I spent yesterday at a contract synthesis laboratory where twelve chemists still run silica columns by hand, an hour at a time. They want a benchtop flash chromatograph that does the run alone. It pumps a changing blend of two solvents, chosen from four bottles, through a disposable silica column, watches ultraviolet absorption at 254 and 280 nm, and puts the fractions into test tubes.

- Flow: 10 to 180 mL/min without pauses, in any blend of water, ethanol, methanol, hexane, ethyl acetate and dichloromethane, at 15 to 30 °C.
- Columns: from 4 g (88 mm long) to 330 g (270 mm long, 70 mm across), with a Luer lock inlet and a Luer slip outlet to ISO 80369-7. They are rated for 13.8 bar, and the chemists use all of it. If the pressure control fails, the column must not see more than 20 bar.
- Samples come in Luer syringes.
- Changing a column: one hand, under 45 N. The used column must come off free of liquid.
- Fractions: at least 50 a run, in 25 x 150 mm tubes.
- Bench space: 450 mm wide and 600 mm deep, under a shelf at 900 mm. That includes the four 1 litre bottles (101 mm across, 230 mm high, 8 kg together). Hoses to the waste can may run outside it.
- Mass without bottles: 30 kg at most.
- It must warn before a bottle runs dry or the waste can is full.
- A bottle broken in its place must drain to waste and never reach the mains. Supply is 230 V; IEC 61010-1 applies.

We expect to sell 600 a year, and the factory cost should stay under 5,000 euro. We are a small laboratory-instrument maker: there is tooling money for eight moulds at most, and two fitters do all the assembly.

## Design

**What a run asks for**

180 mL/min is 3 mL/s, and I size the pumps for 200 mL/min. At 13.8 bar a Luer joint with a 4.29 mm mouth is pushed apart by 1.38 x 14.5 mm² = 20 N. Columns differ in length by 182 mm, so one column mount must travel. Five liquid levels need watching: four bottles and the waste can.

**Bottles, racks and column in 450 mm of bench**

Two racks side by side and a column next to them make a cabinet 358 mm wide. Bottles beside it, even in single file, bring that to 459 mm. They therefore stand in a tray on top. Its floor is 560 mm above the bench, so a bottle ends at 790 mm and clears the 610 mm rim at 840 mm, still below the shelf.

Inside, a steel partition separates a 268 mm bay from an 87 mm tower. The bay holds the racks with the touch screen above and the electrics behind. The tower holds the pumps, with the column in front.

A turntable with 50 tubes in one ring at 28 mm pitch would be 446 mm across its tube centres. Two rings need about 275 mm, more than the bay has, and a second motion as well. Two racks of 3 x 10 under a two-axis arm give 60 places.

**Flow without a refill pause**

A plain syringe pump with a 20 mm bore and 60 mm stroke holds 18.8 mL. At 180 mL/min it stops to refill every 6 s. Pairing such pumps for each solvent means four drives and four cylinders, which works against the cost aim.

I make each pump double-acting instead. A 14 mm ram has about half the piston's area. Going up, the piston sends its charge through the room beneath it, which keeps half, so 154 mm² x 60 mm = 9.2 mL goes on. Going down, it refills and delivers the other 9.6 mL.

The largest normal thrust is 1.38 x 160 mm² = 221 N. The drive is sized for the full bore, 1.38 x 314 = 434 N. At 4 mm lead that is 0.28 N m before friction, from a 1.2 N m stepper. A brass crosshead on two tie rods keeps the nut from turning.

Barrel, gland and ram are 316 stainless, the piston is PEEK, and spring-energised PTFE lips seal piston and ram. Whatever passes the ram's seal is wiped off and piped to a cup beside a vapour sensor.

Both streams meet in a 1 mL static mixer, so the ratio of pump speeds, corrected by 4% between up and down strokes, sets the blend. A pressure sensor there stops the motors, and a 17 bar relief valve opens to waste if that fails.

**Switching at full pressure**

Sample, column, pump, air, waste and feed tube must be joined in three ways. The small PTFE solenoid valves I can buy bear 6 bar, so they serve only at the solvent inlets, for the air and after the column.

At pressure I use a rotary valve: a lapped PEEK stator with six ports and a grooved PTFE rotor, turned in 60° steps by a geared motor. Solvent at 17 bar over the whole 11.5 mm face would lift the rotor with 177 N; its spring presses with about 325 N. In one position the pump flushes the sample into the column, in the next it feeds the column directly, and in the third it runs to waste. Air can then dry the column.

**Gripping columns of 88 to 270 mm**

The valve rides on a vertical rail with 230 mm of travel. The column locks into it with half a turn, and the carriage presses the slip outlet into a fixed Luer socket. A clamping screw would have to be wound through as much as 182 mm between sizes. A long extension spring adds 14 N to about 10 N of weight, and reaches 28 N at full lift because it is soft.

Nothing holds the carriage up. Dropped from the top it brings 10 N x 0.233 m + 21 N x 0.233 m = 7.2 J, so its neck lands on a polyurethane buffer.

**From detector to tube**

Two quartz rods bear on a 0.3 mm steel spacer, which sets the light path. Strong fractions then absorb 33 times less than in a 10 mm cell.

The diverter valve rides on the arm, 0.2 mL before the nozzle, and falls to waste when unpowered. The nozzle passes 6 mm above the tubes. Lead screws move both axes; belts would give two fitters something to tension on every machine.

**Solvent away from the mains**

With four bottles standing in it, the tray still holds about 2 L. Its drain spout is welded on, and the hose is pushed on outside the cabinet; the elbow between them sits just inside the rear panel, where a thread sealed with tape could drip toward the mains inlet. It is therefore screwed in dry and welded to the spout round its hexagon. The rack bed has its own drain. A welded steel wall stands between the mains inlet and the solvent ports, and the 24 V supply hangs above it. Levels are read by air bubbled down dip tubes, so no wiring enters a bottle.

**Making 600 a year**

Panels are 1.2 mm steel, laser-cut, bent to one 1.5 mm inside radius and powder coated. That needs no press tools. There is more than 1 m² of sheet, so 2 mm would add over 6 kg and break the 30 kg limit.

Tray, bed, bezel, column foot, rack and rack floor are moulded, with draft and even walls. The rack is split from its floor so that each half can leave its mould. Solvent blocks are milled PEEK, which asks for straight drilled passages and round corners. Pump cylinders and fittings are turned. Motors, rails, solenoids, sensors, lamp, spectrometer, computer and tube fittings are bought.

**Order of assembly**

The chassis is welded and coated with its nuts pressed in. Rails, supply and controller follow, then the pumps as finished units, then mixer, detector and air parts. Next come the carriage, the dressed rear panel, the top with its tray, the tower cover, the valve and the collector arm. The screen goes on, tubes and wires are laid, and bed, side panels and racks close the machine.

**Check against the note**

- Flow: missed with neat dichloromethane and for some blends; otherwise sized for 200 mL/min, to be tested, also at 10 mL/min and for a dip where a pump reverses. With dichloromethane the refill draws nearly twice the delivered flow, and I estimate boiling in the suction line above about 185 mL/min at 20 °C and 155 at 25 °C. That line needs wider bores and softer check valve springs, to be worked out for 180 mL/min at 30 °C. Each pump chooses between two of the four bottles, so the two on one pump can't be blended with each other. I must ask the laboratory whether swapping two bottles for such a pair will do.
- Pressure: relief at 17 bar against 20; to be tested. The lower Luer is held with 24 N against 20 N, a thin margin if the outlet blocks, and none at 17 bar. Protection of the diverter is missed: a blocked nozzle could put full pressure on this 6 bar valve. A second relief valve, opening to waste below 6 bar, must go in ahead of it. Its place is to be worked out, and so is its way to waste, as neither waste line has a free port.
- Columns: met; the longest leaves 48 mm of lift, of which 5.5 mm frees its tip.
- Luer fits: met, 6% tapers, with a socket on top for syringes.
- Changing a column: missed. Lifting takes 24 to 38 N by calculation, plus the column's weight and the pull that frees its wedged tip. Whether all this stays under 45 N isn't shown, and must be measured with a wet 330 g column before release. Besides, nothing holds the carriage up, so one hand holds the valve while the other turns the column. The mast rail needs a clamp that grips both ways and opens only while its lever is squeezed: it frees that hand, catches a slipping carriage before it strikes fingers, and keeps the lower Luer shut at 17 bar. Its place is to be worked out, since the carriage's travel fills the 280 mm rail, and so is a lever that reaches the hand in front of the tower. None of the changes that this list leaves to be worked out is in the model below, and no machine may be released without them.
- Column free of liquid: to be tested.
- Detection: the spectrometer covers 200 to 360 nm and so both 254 and 280, met; whether weak fractions show up through 0.3 mm is to be tested.
- Fractions: 60 places for at least 50 tubes, met.
- Space: about 400 mm wide over the stylus's cord and the feed tube, 530 mm deep over the hoses behind, and 840 mm high while lifting a bottle; met against 450, 600 and 900 mm. The bottle caps and their tubes, still to be designed, must keep within the last 60 mm. Outside it run only the hoses to the waste can.
- Mass: 27 kg of 30, met; the parts still missing may add 3 kg.
- Levels: missed until there are dip tubes. These and their caps are still to be designed, for the depth at which they warn and for the air's own pressure drop on the way; then the five channels are to be tested with them.
- Spills: to be tested. The tray holds a broken litre. The joint of its drain elbow lies 6 mm inside the rear face, above the mains inlet, and is welded for that reason. The rack bed's drain is missed: behind the machine its hose climbs to about 185 mm, while the sump lies at 100 mm. It must be laid so that it falls all the way, on a route to be worked out among the solvent lines. Both drains rely on gravity, so the can must stand below the bench top.
- IEC 61010-1: to be tested.
- Moulds: six of eight, met. Assembly hours: to be timed.
- Cost: not costed; parts and hours must be added up against the 5,000 euro. Two pump drives instead of four, sheet without press tools and only six moulds serve it.

design.py (build123d, millimetres) builds the pieces and their assembly, and ends with product, the parts list, where each made piece names the folder of its shop programs. Its other words: bodies: what moves as one, the first standing still; joins: how the copies of a body hold; joints: a tree, each at 0 in the pose drawn; after: joints that move first; holds_by: the pair that keeps a setting, or hand, or load; stops: copies that meet at the end of a range; couples: gears, screws, belts and cables; springs: their two ends; cables: drawn only; order: each copy with the way it comes from, and how far; show: about six seconds of the product at work; comes_out: pulls right out; tube: a soft hose that may be pinched shut; yearly: how many are made in a year; spec: the ratings, loads, sizes and flows of such a product; harnesses: wires and cables with their ends, holds and runs, cut to length. Part 1 of 5:

FILE: design.py
"""Benchtop flash chromatograph: two double-acting syringe pumps, injection valve, UV detector and fraction collector. The rear faces -y."""
from functools import cache
from math import acos, asin, cos, degrees, radians, sin, sqrt, tan

from build123d import *


X, Y, Z, O = Vector(1, 0, 0), Vector(0, 1, 0), Vector(0, 0, 1), Vector(0, 0, 0)
CUT = Mode.SUBTRACT

# Threads: major diameter -> pitch, tap drill. 4.83 is 10-32, 6.35 is 1/4-28 and 7.94 is 5/16-24, all flat-bottom tube ports.
THREADS = {3: (0.5, 2.5), 4: (0.7, 3.3), 4.83: (0.794, 4.1), 5: (0.8, 4.2), 6: (1, 5), 6.35: (0.907, 5.5), 7.94: (1.058, 6.9), 10: (1, 9), 16: (1, 15)}
CLEAR = {3: 3.4, 4: 4.5, 5: 5.5}
CLINCH_HOLE = {3: 4.2, 4: 5.4}
STANDOFF_HOLE = {3: 4.2, 4: 7.1}
FINE_PORT, PORT, WIDE_PORT, FINE_DEPTH, PORT_DEPTH = 4.83, 6.35, 7.94, 6, 8
FINE_BORE, TUBE_BORE, FILL_BORE, SUCTION_BORE, BARB_D, BARB_BORE = 1, 1.6, 2, 2.4, 2, 1.2
FINE_NUT_L, NUT_L, LONG_NUT_L, OUTLET_NUT_L, UNION_L, GAS_UNION_L, UNION_TAIL = 11, 20, 26.5, 42, 13, 4.5, 10

# Cabinet
HALF, FRONT, HEIGHT, FLOOR, TOP = 179, 424, 610, 10, 548
T, BEND_R, PANEL_HOLE, SETTING_HOLE, WASHER_T = 1.2, 1.5, 5, 4, 0.8
SET, INNER, DECK = T + BEND_R, HALF - T, FLOOR + T
OVERHANG, WALL_X, BACK_Y, ROOF_Z, LEAN = 6, 90, 70, 362, 8
TOWER_X = WALL_X + T
BAY_X, BAY_HALF = (WALL_X - INNER) / 2, (WALL_X + INNER) / 2
CHEEK = [(405, 120), (250, 150)]  # the low side walls of the bay, y and z
HANDLE = Vector(-HALF, 150, 485)
STYLUS = Vector(-HALF, 245, 490)
FEET, FOOT_SEAT = [(-155, 28), (152, 28), (-155, 120), (152, 110), (-155, 392), (65, 392), (134.5, 402)], 2.8
BULKHEAD_TOP, TRIM_T, TRIM_LIP, TRIM_GRIP, LARGE_WAY, MIDDLE_WAY, SMALL_WAY = 445, 1, 3, 0.2, (36, 130), (36, 50), (22, 30)
WAYS = {LARGE_WAY: [(33, 125)], MIDDLE_WAY: [(33, 350), (33, 417)], SMALL_WAY: [(208, 45)]}  # for tubes, wires and air through the partition
MAINS_X, MAINS_TOP, DUCT_X, DUCT_Y, DUCT_Z = -111, 130, 146, 58, (382, 452)

# Rear face, x and z
REAR_SCREWS = {"Top deck-1": [(-154, 522), (61, 522)], "Bulkhead-1": [(-169, 436), (-169, 49)], "Partition-1": [(81, 436), (81, 49)]}
COVER_SCREWS = {"Bulkhead-1": [(-169, 410), (-169, 102)], "Partition-1": [(81, 410), (81, 102)]}
COVER_X, COVER_Z, COVER_GAP = 90.5, (88, 423), 0.8
DATA_X, DATA_Z, DATA_SCREWS = (-84, 76), (424.2, 467), [(-71, 461), (63, 461)]
DATA_PORTS, DATA_PORT_Z = [(-39, 16, 14), (-8.5, 20, 11.5), (25, 7, 14.5)], 444  # RJ45, DE-9, USB-A: x, width, height
SERIAL_EARS = (30.5, 5.5)
FAN, FAN_SIZE, FAN_PITCH, FAN_DEPTH, FAN_OPENING = Vector(123, 0, 407), 40, 32, 20, 35.5
SOCKET, INLET, GAS = Vector(-102.5, 0, 478), Vector(-140, 0, 47), Vector(35, 0, 64)
UNIONS = [(-102, 64), (-102, 33), (-83, 64), (-83, 33), (8, 33), (36.5, 33), (65, 33)]  # five level ports, two wastes
FLUSH_STUDS = [(-39, 478), (25, 478), (122, 295), (147, 295)]  # for options that aren't fitted
TOP_DRAIN, LOW_DRAIN, TUBE_SLOT = Vector(-130, 0, 528), Vector(-12, 0, 33), Vector(166, 0, 332)
BLOCK, BLOCK_W, BLOCK_H, BLOCK_D, BLOCK_BEVEL = Vector(-41, 0, 47.5), 38, 57, 18, 8
BLOCK_ROWS, BLOCK_SCREWS, SELECTOR_PITCH, SELECTOR_SCREWS = (10, -10), [(-5, 24.5), (-5, -24.5)], 7, [(-12, -5.5), (12, 5.5)]
CHECK_AF, CHECK_L, CHECK_SCREWS, CHECK_SPOT = 22, 40, [(8.5, 11), (-8.5, -11)], 4
CHECKS = [Vector(x, -CHECK_AF / 2, 247) for x in (126, 157)]
ARROW, ARROW_W, ARROW_DEPTH = [(Vector(x, -CHECK_AF / 2, z), Vector(0, -CHECK_AF / 2, 5)) for x, z in ((0, -5), (-3, 2), (3, 2))], 1.5, 0.2
SEAL_DEPTH, SEAT_DEPTH, CHAMBER_D, BALL_D, BALL_SPRING = 10, 26, 6.5, 5, (0.3, 4.5, 10.6)
SEAT_D, SEAT_L, SEAT_MOUTH = 3, 3.5, 4.4  # a cone of 90 degrees
ADAPTER_L, ADAPTER_AF, ADAPTER_HEX = 22.5, 12, 11

# Mouldings
WALL, DRAFT, PILOT = 3, 1, 2.4
TRAY_D, TRAY_H, TRAY_RIM, TRAY_FLOOR, TRAY_DRAIN_Y = 272, HEIGHT - TOP, 16, 12, 36
TRAY_BOSSES = [(x, y) for x in (-60, 60) for y in (86, 186)]
DRAIN_BOSS_D, SPOUT_W, SPOUT_Y, SPOUT_SOCKET, ELBOW_L = 15, 20, 6, 2, 20
BED_TOP, BED_Z, SUMP_Z, WELL_HALF, WELL_Y, BED_DRAIN_Y = 120, 105, 100, 117, 113, 126
BED_SCREWS = [(BAY_X + s * 106, 84) for s in (-1, 1)]
SKIRT_END, SKIRT_LEAN, BAND_H, BAND_DEPTH = FRONT - 34.5, 3, 24, 0.4
BED_POST, BED_POST_D = Vector(-66, 262, DECK), 12
BEZEL_W, BEZEL_H, BEZEL_D, SCREEN_V, SCREEN = 270, 226, 52, 120, (215, 163)
DISPLAY, SWITCH_AT, USB_AT = (236, 178, 14), (97, 16), (-86, 16)
BEZEL_BOSSES = [(x, SCREEN_V + v) for x in (-122, 122) for v in (-70, 70)]
VESA = [(x, SCREEN_V + v) for x in (-37.5, 37.5) for v in (-37.5, 37.5)]  # VESA 75
SCREEN_BACK, SCREEN_SCREWS, SPACER = BEZEL_D - WALL - DISPLAY[2], [(268, 462), (212, 462)], 6

# Racks for 25 x 150 tubes
RACK_W, RACK_L, RACK_H, RACK_WALL, RACK_FLOOR, RACK_GAP = 104, 296, 102, 2.5, 12, 4
HOLE_D, CUP_D, COLUMNS, ROWS, COLUMN_PITCH, ROW_PITCH = 25.8, 16, 3, 10, 30, 28
RACK_DRAFT = 3  # the sides lean so that the mould shuts in their windows
GRIP_W, GRIP_Z, TAG_Z, TAG_T = 80, 78, 51, 3
RACKS = [Vector(BAY_X + s * (RACK_W + RACK_GAP) / 2, WELL_Y + RACK_L / 2, BED_Z) for s in (1, -1)]
FRONT_ROW = ROW_PITCH * (ROWS - 1) / 2

# Miniature rail 12 and lead-screw steppers
RAIL_H, RAIL_PITCH, RAIL_SEAT, SLIDER_L, STOP_BESIDE = 13, 25, 3.5, 34.7, 10
SLIDER_HOLES = [(a, b) for a in (-7.5, 7.5) for b in (-10, 10)]  # along, across
NEMA17 = [(a, b) for a in (-15.5, 15.5) for b in (-15.5, 15.5)]
NEMA23 = [(a, b) for a in (-23.57, 23.57) for b in (-23.57, 23.57)]
AXIS_LEAD, PUMP_LEAD, AXIS_NUT_R, PUMP_NUT_R = 8, 4, 8, 12

# Collector; the arm's origin is the middle of its top rear edge
ARM_W, ARM_H, ARM_L, ARM_WEB, ARM_LEG = 54, 60, 308, 6, 3
SADDLE_W, SADDLE_D, SADDLE_H, HANGER_T, CROSS_Z = 30, 26, 44, 6, 405
NOZZLE_D, NOZZLE_L, NOZZLE_GRIP, NOZZLE_Z = 2, 23, 5, -42
FORMER_W, FORMER_Y, FORMER_Z, FORMER_SCREWS, FORMER_GRIP = 8, (-7, 9), (-50, -20), (-25, -33), 4.8
RUNNER_W, RUNNER_L, RUNNER_GRIP, REACH_Z = 28, 24, 27, -32
NOZZLE_X = -(RUNNER_W + FORMER_W) / 2
ARM = Vector(RACKS[0].X + COLUMN_PITCH - NOZZLE_X, BACK_Y + T + RAIL_H + SADDLE_D + HANGER_T, 338)
SADDLE = Vector(ARM.X, ARM.Y - HANGER_T - SADDLE_D / 2, CROSS_Z)
RUNNER_Y = RACKS[0].Y + FRONT_ROW - ARM.Y
CROSS_RAIL_L, ARM_RAIL_L, CROSS_RANGE, RAIL_BAR = 215, 290, (-170, 1), (262, 20, 8)
REACH_RANGE = (SLIDER_L / 2 - RUNNER_Y, ARM_RAIL_L - SLIDER_L / 2 - RUNNER_Y)
ARM_ENDS = [(s * x, z) for s in (-1, 1) for x, z in ((20, -3), (24, 3 - ARM_H))]
CAP_SCREWS, ARM_SENSOR = [(x, ARM_RAIL_L + 3.5) for x in (-11, 11)], (18.5, 30)
# The diverter rides on the arm, under the screen, 0.2 ml before the nozzle
DIVERTER, DIVERTER_SIZE, DIVERTER_SCREWS, DIVERTER_GRIP = Vector(NOZZLE_X + 8, 72, 0), (30, 24, 16), [(8, 6), (8, 38)], 11
DIVERTER_PORTS = {"in": (-8, -Y), "waste": (8, -Y), "out": (-8, Y)}

# Column tower; the carriage's origin is the middle of the valve
VALVE = Vector((TOWER_X + INNER) / 2, 380, 161)
TOWER_Y, TOWER_SIDE, TOWER_FLAT, TOWER_SLOT, TOWER_SCREWS = 315, 298, 29, (20, 121, 590), [(283, 70), (283, 410)]
LIFT_RANGE, MAST_Y, MAST_L = (-14, 230), 255, 280
BUFFER, BUFFER_D, BUFFER_H, BUFFER_STUD, SHELF_T, SHELF_Y = Vector(VALVE.X + 3, 301, 109), 20, 25, 6, 4, 274
ANCHOR, ANCHOR_EYE, SPRING_RISE, HOOK_OVER = Vector(115.5, 300, DECK), 10, 205, 2.7
CLAMP_SPRING = (1.3, 19.5, VALVE.Z + SPRING_RISE + HOOK_OVER - DECK - ANCHOR_EYE)  # wire, outside, fitted length
STATOR_D, STATOR_T, PORT_CIRCLE, GROOVE = 36, 20, 4, 1.5
PORT_ANGLES = range(30, 390, 60)
STATOR_SCREWS = [(14.5 * cos(radians(a)), 14.5 * sin(radians(a))) for a in (0, 120, 240)]
HEAD_W, HEAD_H, HEAD_D, POST_Y, POST_H, ROTOR_BORE = 46, 48, 39, (-40, -24), 80, 32
NECK_W, NECK_L, NECK_SCREWS = 14, 43, (-19, 19)
NECK_FRONT = -STATOR_T / 2 - HEAD_D
BRACKET_T, BRACKET_Y, BRACKET_Z = 3, NECK_FRONT - NECK_L, (-25, 25)
GEARBOX_SCREWS, ROTOR_L, ROTOR_SPRING, TONGUE, TONGUE_IN = (-11, 11), 10, (2.8, 15.6, 19), 3, 5
HOLDER_T, HOLDER_HALF, HOLDER_SCREWS = 8, 26, [(x, sum(POST_Y) / 2) for x in (-14, 14)]
LUER_TIP, LUER_MOUTH, LUER_TAPER, LUER_L, LUER_HEX, LUER_AF = 3.96, 4.29, 0.06, 9, (9, 14), 10  # ISO 80369-7 Luer
SOCKET_L, CONE_L, STEM_RELIEF, FEED_MOUTH = 24, 23, 1.5, 4
HUB_D, LUG_D, LUG_W, LUG_T = 6.7, 7.78, 2.7, 0.6  # Luer lock, female
LOCK_D, LOCK_CREST, LOCK_ROOT, LOCK_FLANK, LOCK_LEAD, COLLAR_L, COLLAR_SEAT = 8, 7, 1.2, 25, 5, 6, (8.2, 1.5)  # Luer lock, two starts
FOOT_R, FOOT_H, FOOT_BOSSES, OUTLET_H, OUTLET_PORT, OUTLET_SCREWS = 38, 27, [(-25, -20), (25, -20)], 24, Vector(-22, 0, 9), [(-9, 7), (9, -7)]
LUER_IN = (LUER_MOUTH - LUER_TIP) / LUER_TAPER
FOOT = Vector(VALVE.X, VALVE.Y, DECK)
COLUMN_Z = DECK + OUTLET_H - PORT_DEPTH + SOCKET_L - LUER_IN
COLUMN_L = VALVE.Z - STATOR_D / 2 + PORT_DEPTH - CONE_L + LUER_IN - COLUMN_Z

# Syringe pumps, upright behind the tower; heights are from the motor's face
# The ram has half the piston's area. Going up, the piston sends its charge through the room under it, which keeps half;
# going down, it refills and delivers that half. So each pump gives 9.2 ml up and 9.6 ml down, with no pause to refill.
BORE, STROKE, PLATE, MOTOR_PLATE_T, HEAD_PLATE_T, CROSSHEAD_W, CROSSHEAD_T = 20, 60, 60, 12, 10, 36.6, 10
ROD_D, ROD_GRIP, ROD_Y, PUMP_SCREWS, BARREL_SCREWS = 10, 5, (-22.5, 22.5), (-12, 12), (-12.5, 12.5)
BARREL_D, BARREL_L, BARREL_DEPTH, BARREL_SHOULDER, BARREL_INLET, SPIGOT_D = 32, 123, 86, 104, 93, 18
CROSSHEAD_Z, RAM_D, RAM_COLLAR, RAM_STUD, PISTON_L, PISTON_WASHER, LIP_L, LIP_ROOM = 32, 14, 14, 9.5, 15, 1.6, 4, 4.2
GLAND_D, GLAND_T, GLAND_SPIGOT, GLAND_PORT_Z, GLAND_SCREWS = 34, 14, 7, 9, (-13.2, 13.2)
INLET_ANGLE, WEEP_ANGLE, GLAND_PORTS = -45, 45, {"in": 45, "out": -45}
GROOVE_Z, GROOVE_W, GROOVE_D, WEEP_T, WEEP_PORT_Z, WIPER_Z = GLAND_T + 3, 2.5, 16.8, 13, 8.5, 1.5
WEEP_Z = CROSSHEAD_Z + RAM_COLLAR + STROKE
GLAND_Z = WEEP_Z + WEEP_T
BARREL_Z = GLAND_Z + GLAND_T
RAM_L = BARREL_Z + GLAND_SPIGOT + 1 - CROSSHEAD_Z
PISTON_Z = CROSSHEAD_Z + RAM_L + PISTON_WASHER
HEAD_PLATE_Z = BARREL_Z + BARREL_SHOULDER
PUMPS = [Vector(TOWER_X + PLATE / 2, y, 74) for y in (105, 170)]
MIXER_W, MIXER_H, MIXER_FLOOR, MIXER_INLETS, GAUGE_Z, MIXER_SCREWS = 26, 52, 10, {"A": 13, "B": 24}, 20, [(-8.5, 5), (-8.5, 44)]
MIXER, RELIEF_L = Vector(TOWER_X + MIXER_W / 2, 55, 225), 40
TEE_RUN, TEE_BRANCH = Vector(0, 0, 23), Vector(0, -4, 17)
LEAK_CUP, LEAK_CUP_SIZE, LEAK_CUP_SCREWS = Vector(138, 260, DECK), (36, 40, 30), [(-14, 16), (14, 16)]
LEAK_PORTS = {"A": Vector(6, -20, 24), "B": Vector(-6, -20, 24)}

# Wet deck under the rack bed and electrics behind the bulkhead
CROSS, CROSS_H, CROSS_SCREWS = 30, 20, [(-10, -10), (10, 10)]
CELL, LIGHT_PATH, GUIDE_D = Vector(10, 280, DECK), 0.3, 3.15
LAMP, SPECTROMETER = CELL - X * 45, CELL + X * 45
PURGE, AIR_PUMP, SNIFFERS = Vector(-22, 212, DECK), Vector(-148, 240, DECK), [Pos(-100, 300, DECK), Pos(143, 297, DECK) * Rot(Z=90)]
EAR_T, OPTIC_EAR, PURGE_EAR, AIR_PUMP_EAR = 2, Vector(0, 26), Vector(14, 14), Vector(19.5, 0)
MANIFOLD, MANIFOLD_SIZE, AIR_PORTS, AIR_Z, GALLERY_Y, GAUGE_Y = Vector(-95, 150, DECK), (80, 28, 20), [11 * k - 27.5 for k in range(6)], 8, 7, -4.5
UNIT_SCREWS, MANIFOLD_SCREWS = [(-8, 0), (8, 0)], [(-35, -7), (35, -7)]
SUPPLY, SUPPLY_SCREWS = Vector(-118, BACK_Y, 275), [(a, b) for a in (-38.5, 38.5) for b in (-58.5, 58.5)]
BOARD, BOARD_SIZE = Vector(10, BACK_Y, 270), (130, 150)
BOARD_SCREWS = [(a, b) for a in (-60, 60) for b in (-70, 0, 70)]
COMPUTER, COMPUTER_SCREWS = Vector(-10, 33, DATA_Z[0] + 10), [(a, b) for a in (-46, 46) for b in (-18, 27)]
HEADERS = [(-33, 24, 7.6), (-36, 13, 5.6), (-33, 2, 7.6), (-33, -9, 7.6)]
READER_SCREWS = [(0, -22), (0, 22)]


def at(point, z=Z, x=None):
    return Plane(Vector(point), x_dir=x or (Y if abs(Vector(z).X) > 0.1 else X), z_dir=z).location


def spots(place, points, z=0, flip=False):
    """Places on a face of a placed piece; flipped ones look the other way."""
    return [place * at((a, b, z), -Z if flip else Z) for a, b in points]


def axis_of(place):
    return Plane(place).z_dir


def behind(place, grip):
    """The place of the nut for a screw."""
    return place * at((0, 0, -grip), -Z)


def lean(z):
    """The y of the slanted seam behind the bezel."""
    return TRAY_D + (TOP - z) * tan(radians(LEAN))


def radial(angle):
    return Vector(cos(radians(angle)), sin(radians(angle)), 0)


def rail_holes(length, every=1):
    half = (length - 10) // (2 * RAIL_PITCH)
    return [(k * RAIL_PITCH, 0) for k in range(-half, half + 1, every)]


def in_pumps(*places):
    return [Pos(pump) * place for pump in PUMPS for place in places]


# Places
REAR, BEZEL = at(O, -Y), at((BAY_X, lean(ROOF_Z), ROOF_Z), (0, cos(radians(LEAN)), sin(radians(LEAN))), -X)
STATOR, RUNNER = at(VALVE, Y), Pos(ARM + Y * RUNNER_Y)
CROSS_RAIL = at((ARM.X + sum(CROSS_RANGE) / 2, BACK_Y + T, CROSS_Z), Y)
ARM_RAIL = at(ARM + (0, ARM_RAIL_L / 2, -ARM_WEB), -Z, Y)
MAST_RAIL = at((TOWER_X, MAST_Y, VALVE.Z + sum(LIFT_RANGE) / 2), X, Z)
SLIDERS = [at((ARM.X, BACK_Y + T, CROSS_Z), Y), RUNNER * at((0, 0, -ARM_WEB), -Z, Y), at((TOWER_X, MAST_Y, VALVE.Z), X, Z)]
AXIS_MOTORS = [at((TOWER_X, SADDLE.Y, CROSS_Z), -X, -Y), at(ARM + (0, -HANGER_T, REACH_Z), Y)]
AXIS_NUTS = [at(SADDLE + X * SADDLE_W / 2, X), RUNNER * at((0, -RUNNER_L / 2, REACH_Z), -Y, Z)]
GEARBOX = at(VALVE + Y * (BRACKET_Y - BRACKET_T), Y)
# The pumps' sensors see the brass crossheads with their tops, the collector's see the steel sliders with their sides
SENSORS = [at((TOWER_X, p.Y, p.Z + CROSSHEAD_Z + 13), X, Z) for p in PUMPS] + [at((ARM.X - 8, BACK_Y + T, CROSS_Z + 18.5), Y, -X), at(ARM + (*ARM_SENSOR, -ARM_WEB), -Z, Y)]
TAG = Pos(COLUMN_PITCH / 2, (TAG_Z - RACK_FLOOR) * tan(radians(RACK_DRAFT)) - RACK_L / 2, TAG_Z) * Rot(X=90 - RACK_DRAFT)  # faces its reader
TAG_BOLTS = [Pos(rack) * TAG * Pos(0, 0, TAG_T) for rack in RACKS]
TAG_NUTS = [behind(p, TAG_T + RACK_WALL * cos(radians(RACK_DRAFT))) for p in TAG_BOLTS]
TRIMS = {size: [at((WALL_X, *way), X) for way in ways] for size, ways in WAYS.items()}
CONE = at(VALVE - Z * (STATOR_D / 2 - PORT_DEPTH), -Z)
FEED = at(VALVE + Z * (STATOR_D / 2 - PORT_DEPTH + SOCKET_L - LUER_IN + CONE_L), -Z)
READERS = [at((rack.X, BACK_Y + T, rack.Z + TAG_Z), Y, Z) for rack in RACKS] + [at((VALVE.X, TOWER_Y, 78), Y)]
SELECTORS = [at(BLOCK + Z * row, Y) for row in BLOCK_ROWS]
SEATS = [Pos(c + Z * CHECK_L / 2) for c in CHECKS] + in_pumps(Pos(0, 0, BARREL_Z + BARREL_L))
SEALS = [p * Pos(0, 0, -SEAL_DEPTH) for p in SEATS + [at(c - Z * CHECK_L / 2, -Z) for c in CHECKS] + [Pos(MIXER + Z * MIXER_H)]]
ADAPTERS = [p * Pos(0, 0, 1) for p in SEALS]
BALLS = [p * Pos(0, 0, SEAT_L - SEAT_DEPTH - SEAT_MOUTH / 2 + BALL_D / sqrt(2)) for p in SEATS]
BALL_SPRINGS = [p * Pos(0, 0, -BALL_SPRING[2]) for p in ADAPTERS[:4]]
LONG_NUTS = [p * Pos(0, 0, ADAPTER_L - PORT_DEPTH) for p in ADAPTERS] + spots(at(BLOCK, -Y), [(0, row) for row in BLOCK_ROWS], BLOCK_D - PORT_DEPTH)
RELIEF = at(MIXER + Z * PORT_DEPTH, -Z)
WASTE_PORT, WASTE_TEE = spots(REAR, UNIONS[5:], PORT_DEPTH - UNION_TAIL, True)
PORTS = {  # the floors of the 1/4-28 ports that take a tube
    **{f"valve {name}": STATOR * at(radial(a) * (STATOR_D / 2 - PORT_DEPTH), radial(a), Z) for name, a in (("pump", 30), ("air", 150), ("waste", 210), ("feed", 330))},
    **{f"pump {s} {name}": Pos(pump) * Rot(Z=a) * at((d / 2 - PORT_DEPTH, 0, z), X) for s, pump in zip("AB", PUMPS) for name, a, d, z in (
        ("in", INLET_ANGLE, BARREL_D, BARREL_Z + BARREL_INLET), ("weep", WEEP_ANGLE, GLAND_D, WEEP_Z + WEEP_PORT_Z),
        *[(f"gland {name}", a, GLAND_D, GLAND_Z + GLAND_PORT_Z) for name, a in GLAND_PORTS.items()])},
    **{f"mixer {s}": at(MIXER + (MIXER_W / 2 - PORT_DEPTH, 0, z), X) for s, z in MIXER_INLETS.items()},
    **{f"cup {s}": at(LEAK_CUP + p + Y * PORT_DEPTH, -Y) for s, p in LEAK_PORTS.items()},
    **{name: at(unit + way * (CROSS / 2 - PORT_DEPTH) + Z * CROSS_H / 2, way) for name, unit, way in (("cell in", CELL, Y), ("cell out", CELL, -Y), ("purge out", PURGE, X))},
    **{f"diverter {name}": at(ARM + DIVERTER + (x, 0, DIVERTER_SIZE[2] / 2) + way * (DIVERTER_SIZE[1] / 2 - PORT_DEPTH), way) for name, (x, way) in DIVERTER_PORTS.items()},
    "feed": FEED * at(Z * (FEED_MOUTH + PORT_DEPTH), -Z), "relief": RELIEF * Pos(0, 0, RELIEF_L - PORT_DEPTH),
    "waste union": WASTE_PORT, "tee run": WASTE_TEE * Pos(TEE_RUN), "tee branch": WASTE_TEE * at(TEE_BRANCH, -Y)}
OUTLET_NUT = at(FOOT + OUTLET_PORT + X * PORT_DEPTH, -X)
FINE_NUT = RUNNER * at((NOZZLE_X, FORMER_Y[1] - FINE_DEPTH, NOZZLE_Z), Y)
PURGE_BARB = at(PURGE + (0, -CROSS / 2, CROSS_H / 2), -Y)
BARBS = [at(MANIFOLD + (x, -MANIFOLD_SIZE[1] / 2, AIR_Z), -Y) for x in AIR_PORTS] + [at(MANIFOLD + (s * MANIFOLD_SIZE[0] / 2, GALLERY_Y, AIR_Z), X * s) for s in (-1, 1)]
JETS = [at(MANIFOLD + (x, -1, AIR_Z), -Y) for x in AIR_PORTS[:5]]
GAUGES = spots(Pos(MANIFOLD), [(x, GAUGE_Y) for x in AIR_PORTS[:5]], MANIFOLD_SIZE[2])
GUIDES = [at(CELL + (s * (CROSS / 2 - PORT_DEPTH), 0, CROSS_H / 2), X * s) for s in (-1, 1)]
TRANSDUCER = at(MIXER + (0, PORT_DEPTH - MIXER_W / 2, GAUGE_Z), -Y)
ELBOWS = [at(TOP_DRAIN + Y * SPOUT_Y, Y, -X), Pos(LOW_DRAIN.X, BED_DRAIN_Y, SUMP_Z - TRAY_FLOOR)]
HOSE_ENDS = [p * at((0, -9, -ELBOW_L), -Y) for p in ELBOWS]
TEST_TUBES = [Pos(RACKS[0] + (k * COLUMN_PITCH, FRONT_ROW, RACK_FLOOR + sqrt(25**2 - CUP_D**2) / 2)) for k in (-1, 0, 1)]

# Screws, each with the sheet that carries its clinch nut
FOOT_FIX = [("Base pan-1", at((*p, FLOOR - FOOT_SEAT), -Z)) for p in FEET]
REAR_FIX = [(sheet, p) for sheet, points in REAR_SCREWS.items() for p in spots(REAR, points)]
COVER_FIX = [(sheet, p) for sheet, points in COVER_SCREWS.items() for p in spots(REAR, points)]
DATA_FIX = [("Rear panel-1", p) for p in spots(REAR, DATA_SCREWS, T)]
BAY_SIDE_FIX = [(sheet, at((-HALF, y, z), -X)) for sheet, ys, z in (("Top deck-1", (18, 245), 537), ("Base pan-1", (100, 350), 22)) for y in ys]
TOWER_SIDE_FIX = [(sheet, at((HALF, *p), X)) for sheet, points in (
    ("Top deck-1", [(245, 537)]), ("Base pan-1", [(100, 22)]), ("Rear panel-1", [(15, 265)]), ("Tower cover-1", TOWER_SCREWS)) for p in points]
BONDED = DATA_FIX + COVER_FIX + BAY_SIDE_FIX + TOWER_SIDE_FIX  # toothed washers under these heads earth the panels
TOWER_FIX = [("Tower cover-1", at((WALL_X, *p), -X)) for p in TOWER_SCREWS]
BED_FIX = [("Bulkhead-1", Pos(*p, BED_TOP)) for p in BED_SCREWS]
FAN_FIX = [("Rear panel-1", p) for p in spots(at(FAN, -Y), [(a * FAN_PITCH / 2, b * FAN_PITCH / 2) for a in (-1, 1) for b in (-1, 1)], FAN_DEPTH)]
INLET_FIX = [("Rear panel-1", p) for p in spots(at(INLET, -Y), [(0, -25), (0, 25)], 3)]
BLOCK_FIX = [("Rear panel-1", p) for p in spots(at(BLOCK, -Y), BLOCK_SCREWS, BLOCK_D - 1)]
CHECK_FIX = [("Rear panel-1", p) for c in CHECKS for p in spots(at(c, -Y), CHECK_SCREWS, CHECK_SPOT)]
CELL_FIX = [("Base pan-1", p) for p in spots(Pos(CELL), CROSS_SCREWS, CROSS_H)]
MIXER_FIX = [("Partition-1", at(MIXER + (MIXER_W / 2, *p), X)) for p in MIXER_SCREWS]
CUP_FIX = [("Base pan-1", p) for p in spots(Pos(LEAK_CUP), LEAK_CUP_SCREWS, LEAK_CUP_SIZE[2])]
EAR_FIX = [("Base pan-1", Pos(unit + ear * s + Z * EAR_T)) for unit, ear in ((LAMP, OPTIC_EAR), (SPECTROMETER, OPTIC_EAR), (PURGE, PURGE_EAR), (AIR_PUMP, AIR_PUMP_EAR)) for s in (-1, 1)]
RAIL_FIX = [("Partition-1", p) for p in spots(MAST_RAIL, rail_holes(MAST_L, 2), RAIL_SEAT)]
SENSOR_FIX = [(sheet, p * Pos(0, 0, 5)) for sheet, p in zip(("Partition-1", "Partition-1", "Bulkhead-1", "Arm-1"), SENSORS)]
CLINCH_NUTS = {size: [(sheet, behind(p, grip + T)) for fix, grip in groups for sheet, p in fix] for size, groups in (
    (4, [(FOOT_FIX, FOOT_SEAT), (REAR_FIX + COVER_FIX + DATA_FIX + BAY_SIDE_FIX + TOWER_SIDE_FIX + TOWER_FIX, T), (BED_FIX, WALL), ([("Base pan-1", Pos(ANCHOR))], 0)]),
    (3, [(FAN_FIX, FAN_DEPTH), (INLET_FIX, 3), (BLOCK_FIX, BLOCK_D - 1), (CHECK_FIX, CHECK_AF / 2 + CHECK_SPOT), (CELL_FIX, CROSS_H), (RAIL_FIX, RAIL_SEAT), (SENSOR_FIX[:3], 5),
         (MIXER_FIX, MIXER_W), (CUP_FIX, LEAK_CUP_SIZE[2]), (EAR_FIX, EAR_T)]))}
STUDS = ([("Bulkhead-1", at((ARM.X + end + s * (SLIDER_L / 2 + 2), BACK_Y, CROSS_Z - STOP_BESIDE), Y)) for s, end in zip((-1, 1), CROSS_RANGE)]
         + [("Partition-1", at((WALL_X, MAST_Y - STOP_BESIDE, VALVE.Z + end + s * (SLIDER_L / 2 + 2)), X)) for s, end in zip((-1, 1), LIFT_RANGE)])
SPRING_STUDS = [("Carriage bracket-1", at((ANCHOR.X, VALVE.Y + BRACKET_Y - BRACKET_T, VALVE.Z + SPRING_RISE), Y))]
OPTION_STUDS = [("Rear panel-1", p) for p in spots(REAR, FLUSH_STUDS, flip=True)]
EARTH_STUDS = [("Base pan-1", Pos(-128, 52, FLOOR)), ("Rear panel-1", at((-119, 0, 77), Y))]
BOARD_POSTS = [("Bulkhead-1", p) for p in spots(at(BOARD, -Y), BOARD_SCREWS, -T)] + [("Data plate-1", p) for p in spots(Pos(COMPUTER), COMPUTER_SCREWS, -10)]
SCREEN_POSTS = [("Screen bracket-1", at((BAY_X + s * (BAY_HALF - SPACER), *p), X * s)) for s in (1, -1) for p in SCREEN_SCREWS]

# Screws into tapped pieces
SCREEN_BOLTS = [p * Pos(0, 0, SPACER + T) for _, p in SCREEN_POSTS]
BOARD_BOLTS = [p * Pos(0, 0, 11.6) for _, p in BOARD_POSTS]
UNIT_BOLTS = [p for unit in SNIFFERS for p in spots(unit, UNIT_SCREWS, -T, True)] + spots(Pos(MANIFOLD), MANIFOLD_SCREWS, -T, True) + [at(BED_POST - Z * T, -Z)]
OUTLET_BOLTS = spots(Pos(FOOT), OUTLET_SCREWS, -T, True)
SUPPLY_BOLTS = spots(at(SUPPLY, -Y), SUPPLY_SCREWS, -T, True)
READER_BOLTS = [p for reader in READERS for p in spots(reader, READER_SCREWS, -T, True)]
SELECTOR_BOLTS = [p for valve in SELECTORS for p in spots(valve, SELECTOR_SCREWS, 8)]
PUMP_BOLTS = in_pumps(*[at((-PLATE / 2 - T, y, z), -X) for y in PUMP_SCREWS for z in (MOTOR_PLATE_T / 2, HEAD_PLATE_Z + HEAD_PLATE_T / 2)])
PUMP_MOTOR_BOLTS = in_pumps(*spots(Pos(O), NEMA23, -5, True))
ROD_BOLTS = in_pumps(*[at((0, y, z), way) for z, way in ((MOTOR_PLATE_T - ROD_GRIP, -Z), (HEAD_PLATE_Z + ROD_GRIP, Z)) for y in ROD_Y])
BARREL_BOLTS = in_pumps(*[Pos(0, y, HEAD_PLATE_Z + HEAD_PLATE_T) for y in BARREL_SCREWS])
GLAND_BOLTS = in_pumps(*[at((0, y, WEEP_Z), -Z) for y in GLAND_SCREWS])
PUMP_NUT_BOLTS = in_pumps(*[at((s * PUMP_NUT_R, 0, CROSSHEAD_Z - 5), -Z) for s in (-1, 1)])
DIVERTER_BOLTS = spots(Pos(ARM + DIVERTER), DIVERTER_SCREWS, DIVERTER_GRIP)
FORMER_BOLTS = [RUNNER * at((-RUNNER_W / 2 - FORMER_GRIP, 0, z), -X) for z in FORMER_SCREWS]
AXIS_NUT_BOLTS = [p for nut in AXIS_NUTS for p in spots(nut, [(-AXIS_NUT_R, 0), (AXIS_NUT_R, 0)], 3.5)]
CROSS_MOTOR_BOLTS, ARM_MOTOR_BOLTS = spots(AXIS_MOTORS[0], NEMA17, T), spots(AXIS_MOTORS[1], NEMA17, HANGER_T - 3.5)
HANGER_BOLTS, RUNNER_BOLTS, BRACKET_BOLTS = (spots(p, SLIDER_HOLES, RAIL_H + grip) for p, grip in zip(SLIDERS, (SADDLE_D + HANGER_T, RUNNER_GRIP, BRACKET_T)))
ARM_BOLTS = spots(at(ARM, -Y), ARM_ENDS, HANGER_T)
CROSS_RAIL_BOLTS, ARM_RAIL_BOLTS = (spots(rail, rail_holes(length, 2), RAIL_SEAT) for rail, length in ((CROSS_RAIL, CROSS_RAIL_L), (ARM_RAIL, ARM_RAIL_L)))
CAP_BOLTS = spots(Pos(ARM), CAP_SCREWS, -ARM_WEB - T, True)
NECK_BOLTS = [at(VALVE + (0, y, z), way) for y, way in ((BRACKET_Y - BRACKET_T, -Y), (NECK_FRONT + 4, Y)) for z in NECK_SCREWS]
HOLDER_BOLTS = spots(Pos(VALVE), HOLDER_SCREWS, POST_H + 4)
GEARBOX_BOLTS = spots(GEARBOX, [(x, 0) for x in GEARBOX_SCREWS], BRACKET_T)
STATOR_BOLTS = spots(STATOR, STATOR_SCREWS, STATOR_T / 2)
VESA_BOLTS = spots(BEZEL, VESA, SCREEN_BACK - T, True)
STYLUS_BOLTS = [at(STYLUS + (T, -6, z), X) for z in (7, 23)]
BOSS_BOLTS = spots(Pos(0, 0, TOP), TRAY_BOSSES, -T, True) + spots(BEZEL, BEZEL_BOSSES, SCREEN_BACK - T, True) + spots(Pos(FOOT), FOOT_BOSSES, -T, True)

# Tie bridges: the piece, a point on its face, that face's normal and the bundle's way
TIES = {
    **{name: ("Bulkhead-1", Vector(x, BACK_Y, z), -Y, Z) for name, x, z in (("mains", -150, 142), ("level", -56, 145), ("deck", -34, 145), ("rise", 76, 436), ("console", -95, 436))},
    "readers": ("Bulkhead-1", Vector(-45, BACK_Y, 172), -Y, X),
    **{name: ("Base pan-1", Vector(x, y, DECK), Z, Y) for name, x, y in (("floor", -40, 120), ("waste", 60, 105), ("wet", -65, 200), ("pump 1", 163, 60), ("pump 2", 163, 130), ("pump 3", 163, 240))},
    **{name: ("Partition-1", Vector(TOWER_X, y, z), X, way) for name, y, z, way in (
        ("home 1", 80, 161, Y), ("home 2", 137, 161, Y), ("trunk", 105, 332, Y), ("sill", 208, 100, Z), ("riser", 208, 245, Z), ("loop", 175, 355, Z))},
    **{name: ("Partition-1", Vector(WALL_X, y, z), -X, way) for name, y, z, way in (("climb", 30, 205, Z), ("outlet", 30, 300, Z), ("swing", 110, 510, Y))},
    **{name: ("Bay roof-1", Vector(-158, y, ROOF_Z + T), Z, Y) for name, y in (("roof 1", 170), ("roof 2", 230))},
}
CABLE_MAST, ARM_TIE = Vector(TOWER_X + RAIL_H + BRACKET_T, 260, VALVE.Z + 78), Vector(NOZZLE_X, 140, -ARM_WEB)


# Features
def block(xs, ys, zs, mode=Mode.ADD):
    with Locations([tuple(sum(span) / 2 for span in (xs, ys, zs))]):
        Box(*[abs(b - a) for a, b in (xs, ys, zs)], mode=mode)


def rods(points, way, d, length, mode=Mode.ADD):
    with Locations([Plane(Vector(p), z_dir=way).location for p in points]):
        Cylinder(d / 2, length, align=(Align.CENTER, Align.CENTER, Align.MIN), mode=mode)


def holes(points, way, *steps):
    """Holes from the points along a way; each step is a diameter and a depth."""
    for d, depth in steps:
        rods(points, way, d, depth, CUT)


def tapped(points, way, size, depth):
    pitch, core = THREADS[size]
    holes(points, way, (size, depth), (core, depth + 3 * pitch))


def ports(points, way, passage, size=PORT, depth=PORT_DEPTH):
    """Flat-bottom tube ports, with the passage beyond."""
    pitch, core = THREADS[size]
    holes(points, way, (size, round(depth - 1.65 * pitch, 1)), (core, depth), passage)


def pierce(places, d, depth=T):
    """Holes through the sheet under screw heads or clinch nuts."""
    with Locations(places):
        Cylinder(d / 2, 2 * depth + 0.2, mode=CUT)


def pad(place, w, h, r, depth, mode=Mode.ADD, taper=0):
    with BuildSketch(Plane(place)) as outline:
        RectangleRounded(w, h, r) if 2 * r < min(w, h) else SlotOverall(max(w, h), min(w, h), rotation=90 * (h > w))
    extrude(outline.sketch, depth, mode=mode, taper=taper)


def window(place, w, h, r, depth=T):
    pad(place * Pos(0, 0, -depth - 0.1), w, h, r, 2 * depth + 0.2, CUT)


def prism(plane, points, length, mode=Mode.ADD, r=0):
    with BuildSketch(plane) as outline:
        Polygon(*points, align=None)
        if r:
            fillet(outline.vertices(), r)
    extrude(outline.sketch, length, dir=plane.z_dir, mode=mode)


def hexagon(z0, z1, across):
    prism(Plane.XY.offset(z0), [tuple(radial(a) * across / sqrt(3))[:2] for a in range(0, 360, 60)], z1 - z0)


def turned(*steps, mode=Mode.ADD):
    """A solid of revolution about z from (diameter, z) points."""
    points = [(0, steps[0][1]), *[(d / 2, z) for d, z in steps], (0, steps[-1][1])]
    with BuildSketch(Plane.XZ) as half:
        Polygon(*points, align=None)
    revolve(half.sketch, Axis.Z, mode=mode)


def rounded_line(points, r=None):
    """A line through the points with its corners rounded; without a radius, as widely as the legs allow."""
    points = [Vector(p) for p in points]
    end = points[0]
    for a, b, c in zip(points, points[1:], points[2:]):
        before, after = (b - a).normalized(), (c - b).normalized()
        reach = r * tan(radians(before.get_angle(after)) / 2) if r else 0.48 * min((b - a).length, (c - b).length)
        Line(end, b - before * reach)
        TangentArc(b - before * reach, end := b + after * reach, tangent=before)
    Line(end, points[-1])


def folded(plane, points, length, t=T, r=BEND_R):
    """Sheet whose outer face follows the points, turning left at each bend."""
    with BuildSketch(plane) as section:
        with BuildLine():
            rounded_line(points, r + t)
            offset(amount=t, side=Side.LEFT)
        make_face()
    extrude(section.sketch, length, dir=plane.z_dir)


def flange(start, end, inward, up, height):
    """A right-angle flange whose outer corner runs from start to end."""
    plane = Plane(start, x_dir=inward, z_dir=inward.cross(up))
    folded(plane, [(0, height), (0, 0), (SET + 1, 0)], (Vector(end) - Vector(start)).dot(plane.z_dir))


def drafted(xs, ys, z0, z1, r, draft=DRAFT, mode=Mode.ADD):
    """A rounded block that narrows from z0 toward z1."""
    pad(at((sum(xs) / 2, sum(ys) / 2, z0), Z if z1 > z0 else -Z), xs[1] - xs[0], ys[1] - ys[0], r, abs(z1 - z0), mode, draft)


def bosses(points, z0, z1, d=6.5, cored=True):
    """Cored bosses that hang from a wall at z1."""
    with Locations([(*p, z0) for p in points]):
        Cone(d / 2, d / 2 + (z1 - z0) * tan(radians(DRAFT)), z1 - z0, align=(Align.CENTER, Align.CENTER, Align.MIN))
        if cored:
            Cone(PILOT / 2, PILOT / 2 - (z1 - z0) * tan(radians(0.6)), z1 - z0, align=(Align.CENTER, Align.CENTER, Align.MIN), mode=CUT)


def drain_boss(point, floor):
    bosses([point], floor - TRAY_FLOOR, floor - WALL, DRAIN_BOSS_D, False)
    with Locations((*point, floor - TRAY_FLOOR / 2)):
        Cone(4.5, 4.2, TRAY_FLOOR, mode=CUT)


def fixings(sheet):
    """The holes for a sheet's clinch nuts, studs and standoffs, and its tie bridges."""
    for fix, d in ((CLINCH_NUTS[3], CLINCH_HOLE[3]), (CLINCH_NUTS[4], CLINCH_HOLE[4]), (STUDS + OPTION_STUDS + EARTH_STUDS, 4), (BOARD_POSTS, STANDOFF_HOLE[3])):
        if places := [p for name, p in fix if name == sheet]:
            pierce(places, d)
    for name, point, normal, along in TIES.values():
        for side in (-4, 4) if name == sheet else ():
            window(at(point, normal, along) * Pos(0, side), 6, 2.5, 1.25)


def places(fix, lift=0):
    return [p * Pos(0, 0, lift) for _, p in fix]


# Sheet metal, drawn about the cabinet's origin
def make_base_pan():
    edge, toe = INNER - SET, FOOT_R - 1
    with BuildPart() as pan:
        prism(Plane.XY.offset(FLOOR), [(-edge, 1.5), (edge, 1.5), (edge, TOWER_SIDE), (FOOT.X + toe, TOWER_SIDE), (FOOT.X + toe, FOOT.Y),
                                       (TOWER_X, FOOT.Y), (TOWER_X, FRONT - 1), (-edge, FRONT - 1)], T)
        rods([FOOT], -Z, 2 * toe, T)
        flange((-INNER, 80, FLOOR), (-INNER, 370, FLOOR), X, Z, 20)
        flange((INNER, 30, FLOOR), (INNER, 260, FLOOR), -X, Z, 20)
        for k in range(8):  # air and heavy vapour leave the wet deck here
            window(Pos(BAY_X + 20 * (k - 3.5), 375, FLOOR), 6, 32, 3)
        pierce(UNIT_BOLTS + BOSS_BOLTS[8:], CLEAR[3])
        pierce(OUTLET_BOLTS, SETTING_HOLE)
        fixings("Base pan-1")
    return pan.part


def make_partition():
    with BuildPart() as wall:
        prism(Plane.YZ.offset(WALL_X), [(T + SET, DECK + SET), (265, DECK + SET), (265, DECK), (CHEEK[0][0], DECK), CHEEK[0], (TOWER_SIDE - 2, 141),
                                        (TOWER_SIDE - 2, ROOF_Z + 12), (lean(TOP - T) - 0.3, TOP - T), (T + SET, TOP - T)], T)
        flange((TOWER_X, T, 20), (TOWER_X, T, 505), Y, -X, 18)
        flange((WALL_X, 10, DECK), (WALL_X, 260, DECK), Z, X, 16)
        for size, ways in TRIMS.items():
            for way in ways:
                window(way, *size, 8)
        pierce([AXIS_MOTORS[0]], 23)  # the motor is set in line with its nut
        pierce(CROSS_MOTOR_BOLTS, SETTING_HOLE)
        pierce([OUTLET_NUT], 9, OUTLET_NUT_L)
        pierce(PUMP_BOLTS + places(TOWER_FIX) + SCREEN_BOLTS[:2], PANEL_HOLE)
        fixings("Partition-1")
    return wall.part


def make_bulkhead():
    face, shelf = BACK_Y + T, BED_TOP - WALL - T
    with BuildPart() as wall:
        folded(Plane.XY.offset(DECK), [(WALL_X, face - 15), (WALL_X, face), (-INNER, face), (-INNER, T), (-INNER + 17, T)], BULKHEAD_TOP - DECK)
        block((BAY_X - 119, BAY_X + 119), (BACK_Y - 1, face + 1), (0, shelf + SET), CUT)
        flange((BAY_X - 114, BACK_Y, shelf), (BAY_X + 114, BACK_Y, shelf), Z, Y, 23)
        pierce(SUPPLY_BOLTS + READER_BOLTS[:4], CLEAR[3])
        pierce(spots(CROSS_RAIL, rail_holes(CROSS_RAIL_L, 2)), SETTING_HOLE)
        pierce(READERS[:2], 12)
        fixings("Bulkhead-1")
    return wall.part


def make_mains_wall():  # with a sealed seam to the pan, it shuts the mains inlet off from all that is wet
    with BuildPart() as wall:
        folded(Plane.XY.offset(DECK), [(MAINS_X, 1.5), (MAINS_X, BACK_Y), (SET + 0.5 - INNER, BACK_Y)], MAINS_TOP - DECK)
    return wall.part


def make_fan_duct():  # the fan blows room air into the electrics bay, which leaves by way of the wet side
    low, high = DUCT_Z
    wing = (1.5, DUCT_Y - SET - 1)
    with BuildPart() as duct:
        block((TOWER_X + SET, DUCT_X - SET), (DUCT_Y - T, DUCT_Y), (low + SET, high - SET))
        flange((TOWER_X, DUCT_Y - T, low + 5), (TOWER_X, DUCT_Y - T, high - 5), X, Y, 15)
        flange((DUCT_X, DUCT_Y, low + 5), (DUCT_X, DUCT_Y, high - 5), -X, -Y, 10)
        block((DUCT_X - T, DUCT_X), wing, DUCT_Z)
        for z, s in ((low, 1), (high, -1)):
            flange((TOWER_X + 5, DUCT_Y, z), (DUCT_X - 5, DUCT_Y, z), Z * s, -Y, 10)
            block((TOWER_X + 0.5, DUCT_X - T - 0.5), wing, (z, z + s * T))
    return duct.part


def make_rail_bar():  # stiffens the bulkhead against the arm's overhang
    length, width, thickness = RAIL_BAR
    with BuildPart() as bar:
        Box(length, width, thickness)
        holes([(p.position.X - BAY_X, 0, thickness / 2) for p in CROSS_RAIL_BOLTS], -Z, (3, thickness))
    return bar.part


def make_bay_roof():
    rear, front = BACK_Y + T, lean(ROOF_Z) - 0.5
    with BuildPart() as roof:
        block((SET - INNER, WALL_X - SET), (rear + SET, front), (ROOF_Z, ROOF_Z + T))
        flange((-INNER, rear + 5, ROOF_Z), (-INNER, front - 5, ROOF_Z), X, Z, 15)
        flange((WALL_X, rear + 5, ROOF_Z), (WALL_X, MAST_Y - 25, ROOF_Z), -X, Z, 15)
        flange((5 - INNER, rear, ROOF_Z), (WALL_X - 5, rear, ROOF_Z), Y, Z, 15)
        window(Pos(CROSS_RAIL.position.X, ARM.Y - 1, ROOF_Z), CROSS_RANGE[1] - CROSS_RANGE[0] + SADDLE_W + 8, 30, 4)
        fixings("Bay roof-1")
    return roof.part


def make_top_deck():
    with BuildPart() as deck:
        block((SET - INNER, INNER - SET), (T + SET, TRAY_D - 10), (TOP - T, TOP))
        for s in (-1, 1):
            flange((s * INNER, 6, TOP), (s * INNER, TRAY_D - 12, TOP), X * -s, -Z, 20)
        flange((-168, T, TOP), (72, T, TOP), Y, -Z, 36)
        window(Pos(TOP_DRAIN.X, 0, TOP), SPOUT_W + 4, 2 * TRAY_DRAIN_Y + SPOUT_W + 4, 3, 40)
        pierce(BOSS_BOLTS[:4], SETTING_HOLE)
        fixings("Top deck-1")
    return deck.part


def make_rear_panel():
    low, high, side = COVER_Z[0] - COVER_GAP, COVER_Z[1] + COVER_GAP, COVER_X + COVER_GAP
    with BuildPart() as panel:
        prism(Plane(REAR), [(-INNER, FLOOR), (-164, FLOOR), (-164, 14), (INNER - SET, 14), (INNER - SET, TOP), (-INNER, TOP), (-INNER, high),
                            (-77, high), (-77, high + 4), (-62, high + 4), (-62, 455), (42, 455), (42, high + 4), (71, high + 4), (71, high),
                            (side, high), (side, low), (-INNER, low)], -T)
        flange((INNER, 0, 16), (INNER, 0, TOP - 22), -X, Y, 25)
        window(at(TOP_DRAIN + Z * 15, -Y), 10, 40, 5)
        window(at(TUBE_SLOT, -Y), 7, 25, 3.5)
        window(at(INLET, -Y), 27.5, 40, 2)
        window(at(BLOCK, -Y), 32, 39, 2)
        for points, d in (([FAN], FAN_OPENING), ([SOCKET], 14.2), ([LOW_DRAIN], 14), ([GAS, *[(x, 0, z) for x, z in UNIONS]], 10.2)):
            holes(points, Y, (d, T))
        pierce(places(REAR_FIX), PANEL_HOLE)
        fixings("Rear panel-1")
    return panel.part


def make_service_cover():
    with BuildPart() as cover:
        pad(at(((COVER_X - INNER) / 2, T, sum(COVER_Z) / 2), -Y), COVER_X + INNER - 0.4, COVER_Z[1] - COVER_Z[0], 2, T)
        pierce(places(COVER_FIX), PANEL_HOLE)
    return cover.part

def make_data_plate():
    low = DATA_Z[0] + SET
    with BuildPart() as plate:
        pad(at((sum(DATA_X) / 2, 0, (low + DATA_Z[1]) / 2), -Y), DATA_X[1] - DATA_X[0], DATA_Z[1] - low, 3, T)
        flange((-76, -T, DATA_Z[0]), (70, -T, DATA_Z[0]), Z, Y, 68)  # the computer's shelf
        for x, w, h in DATA_PORTS:
            window(at((x, 0, DATA_PORT_Z), -Y), w + 1, h + 1, 1)
        window(at((DATA_PORTS[1][0], 0, DATA_PORT_Z), -Y), SERIAL_EARS[0] + 1, SERIAL_EARS[1] + 1, 4)
        pierce(places(DATA_FIX), PANEL_HOLE)
        fixings("Data plate-1")
    return plate.part


def make_bay_side():
    with BuildPart() as side:
        prism(Plane.YZ.offset(-HALF), [(-OVERHANG, FLOOR - 2), (CHEEK[0][0], FLOOR - 2), *CHEEK, (CHEEK[1][0], ROOF_Z), (lean(ROOF_Z) - 0.3, ROOF_Z),
                                       (lean(TOP) - 0.3, TOP), (-OVERHANG, TOP)], T, r=2)
        window(at(HANDLE, -X), 92.4, 28.4, 3)
        pierce(places(BAY_SIDE_FIX) + SCREEN_BOLTS[2:], PANEL_HOLE)
        pierce(STYLUS_BOLTS, CLEAR[3])
    return side.part


def make_tower_side():
    with BuildPart() as side:
        prism(Plane.YZ.offset(INNER), [(-OVERHANG, FLOOR - 2), (TOWER_SIDE - 2, FLOOR - 2), (TOWER_SIDE - 2, TOP), (-OVERHANG, TOP)], T, r=2)
        pierce(places(TOWER_SIDE_FIX), PANEL_HOLE)
    return side.part


def tower_plan():
    rear = lean(HEIGHT) + 0.5
    return [(INNER, rear), (INNER, TOWER_SIDE), (VALVE.X + TOWER_FLAT, TOWER_Y), (VALVE.X - TOWER_FLAT, TOWER_Y), (TOWER_X, TOWER_SIDE), (TOWER_X, rear)]


def make_tower_cover():
    width, low, high = TOWER_SLOT
    with BuildPart() as cover:
        folded(Plane.XY.offset(DECK + 0.5), tower_plan(), HEIGHT - T - DECK - 0.5)
        prism(Plane.YZ, [(0, 0), (TRAY_D + 1, 0), (TRAY_D + 1, TOP), (lean(HEIGHT) + 1, HEIGHT), (0, HEIGHT)], HALF, CUT)
        window(at((VALVE.X, TOWER_Y, (low + high) / 2), Y), width, high - low, 4)
        pierce(READER_BOLTS[4:], CLEAR[3])
        pierce(READERS[2:], 12)
        fixings("Tower cover-1")
    return cover.part


def make_tower_lid():
    with BuildPart() as lid:
        prism(Plane.XY.offset(HEIGHT - T), tower_plan(), T, r=SET)
    return lid.part


def make_buffer_shelf():  # welded into the tower cover's corner, under the carriage's centre of mass
    with BuildPart() as shelf:
        with BuildSketch(Plane.XY.offset(BUFFER.Z)) as outline:
            Polygon(*tower_plan(), align=None)
            offset(amount=-T)
            with Locations((BUFFER.X - BUFFER_D / 2, SHELF_Y)):
                Rectangle(HALF, HALF, align=Align.MIN, mode=Mode.INTERSECT)
            fillet(outline.vertices(), 2)
        extrude(amount=-SHELF_T)
        holes([BUFFER], -Z, (5, SHELF_T))
    return shelf.part


def make_screen_bracket():
    half = BAY_HALF - SPACER + T
    with BuildPart() as bracket:
        pad(Pos(0, SCREEN_V, SCREEN_BACK - T), 2 * (half - SET), 156, 3, T)
        for s in (-1, 1):
            flange((s * half, 85, SCREEN_BACK), (s * half, 130, SCREEN_BACK), X * -s, -Z, 116)
            window(Pos(s * 80, SCREEN_V, SCREEN_BACK), 56, 110, 8)
        holes([(*p, SCREEN_BACK) for p in VESA], -Z, (CLEAR[4], T))
        holes([(*p, SCREEN_BACK) for p in BEZEL_BOSSES], -Z, (SETTING_HOLE, T))
        pierce([BEZEL.inverse() * p for p in places(SCREEN_POSTS)], STANDOFF_HOLE[4])
    return bracket.part


def make_carriage_bracket():
    side = TOWER_X + RAIL_H - VALVE.X
    with BuildPart() as bracket:
        folded(Plane.XY.offset(BRACKET_Z[0]), [(18, BRACKET_Y), (side, BRACKET_Y), (side, MAST_Y - 17 - VALVE.Y)], BRACKET_Z[1] - BRACKET_Z[0], BRACKET_T, BRACKET_T)
        pad(at(CABLE_MAST - VALVE - Z * 27, -X), 12, 70, 3, BRACKET_T)
        pad(at((ANCHOR.X - VALVE.X, BRACKET_Y, SPRING_RISE / 2 + 7), -Y), 10, SPRING_RISE, 3, BRACKET_T)  # the spring hangs from its top
        for screws, d in ((BRACKET_BOLTS + GEARBOX_BOLTS, CLEAR[3]), (NECK_BOLTS[:2], CLEAR[4]), ([GEARBOX], 12.2), (places(SPRING_STUDS), 4)):
            pierce([Pos(-VALVE) * p for p in screws], d, BRACKET_T)
    return bracket.part


def make_arm_cap():
    face = ARM_L + 0.2 + T
    with BuildPart() as cap:
        pad(at((0, face, -(ARM_H + ARM_WEB + SET) / 2), -Y), ARM_W, ARM_H - ARM_WEB - SET, 1.5, T)
        flange((ARM_LEG + 0.5 - ARM_W / 2, face, -ARM_WEB), (ARM_W / 2 - ARM_LEG - 0.5, face, -ARM_WEB), -Z, -Y, 23)
        window(Pos(0, ARM_RAIL_L - 4.5, -ARM_WEB), 13.5, 10, 0.6)
        pierce([Pos(-ARM) * p for p in CAP_BOLTS], CLEAR[4])
    return cap.part


# Mouldings. Each form is the solid outside; with an inset it is the hollow.
def tray_form(inset=0):
    top, slope = TRAY_H - inset, tan(radians(DRAFT))
    rim = TRAY_RIM - inset
    with BuildPart() as form:
        with BuildSketch():
            with Locations((0, TRAY_D / 2)):
                Rectangle(2 * (HALF - inset), TRAY_D - 2 * inset)
        extrude(amount=top, taper=DRAFT)
        prism(Plane.YZ.offset(-HALF), [(TRAY_D - 0.3 - inset, 0), (TRAY_D + 1, 0), (TRAY_D + 1, TRAY_H), (lean(HEIGHT) - 0.3 - inset, TRAY_H)], 2 * HALF, CUT)
        fillet([e for e in form.edges() if e.center().Z > 1], 4.5 - inset)
        drafted((rim - HALF, HALF - rim), (rim + TRAY_H * slope, lean(HEIGHT) - rim), TRAY_H, TRAY_FLOOR - inset, 10 + inset, 2, CUT)
        _, floor, brim = form.faces().filter_by(Plane.XY).sort_by(Axis.Z)
        fillet(brim.inner_wires()[0].edges(), 4 - inset)
        fillet(floor.edges(), 2 + inset)
    return form.part
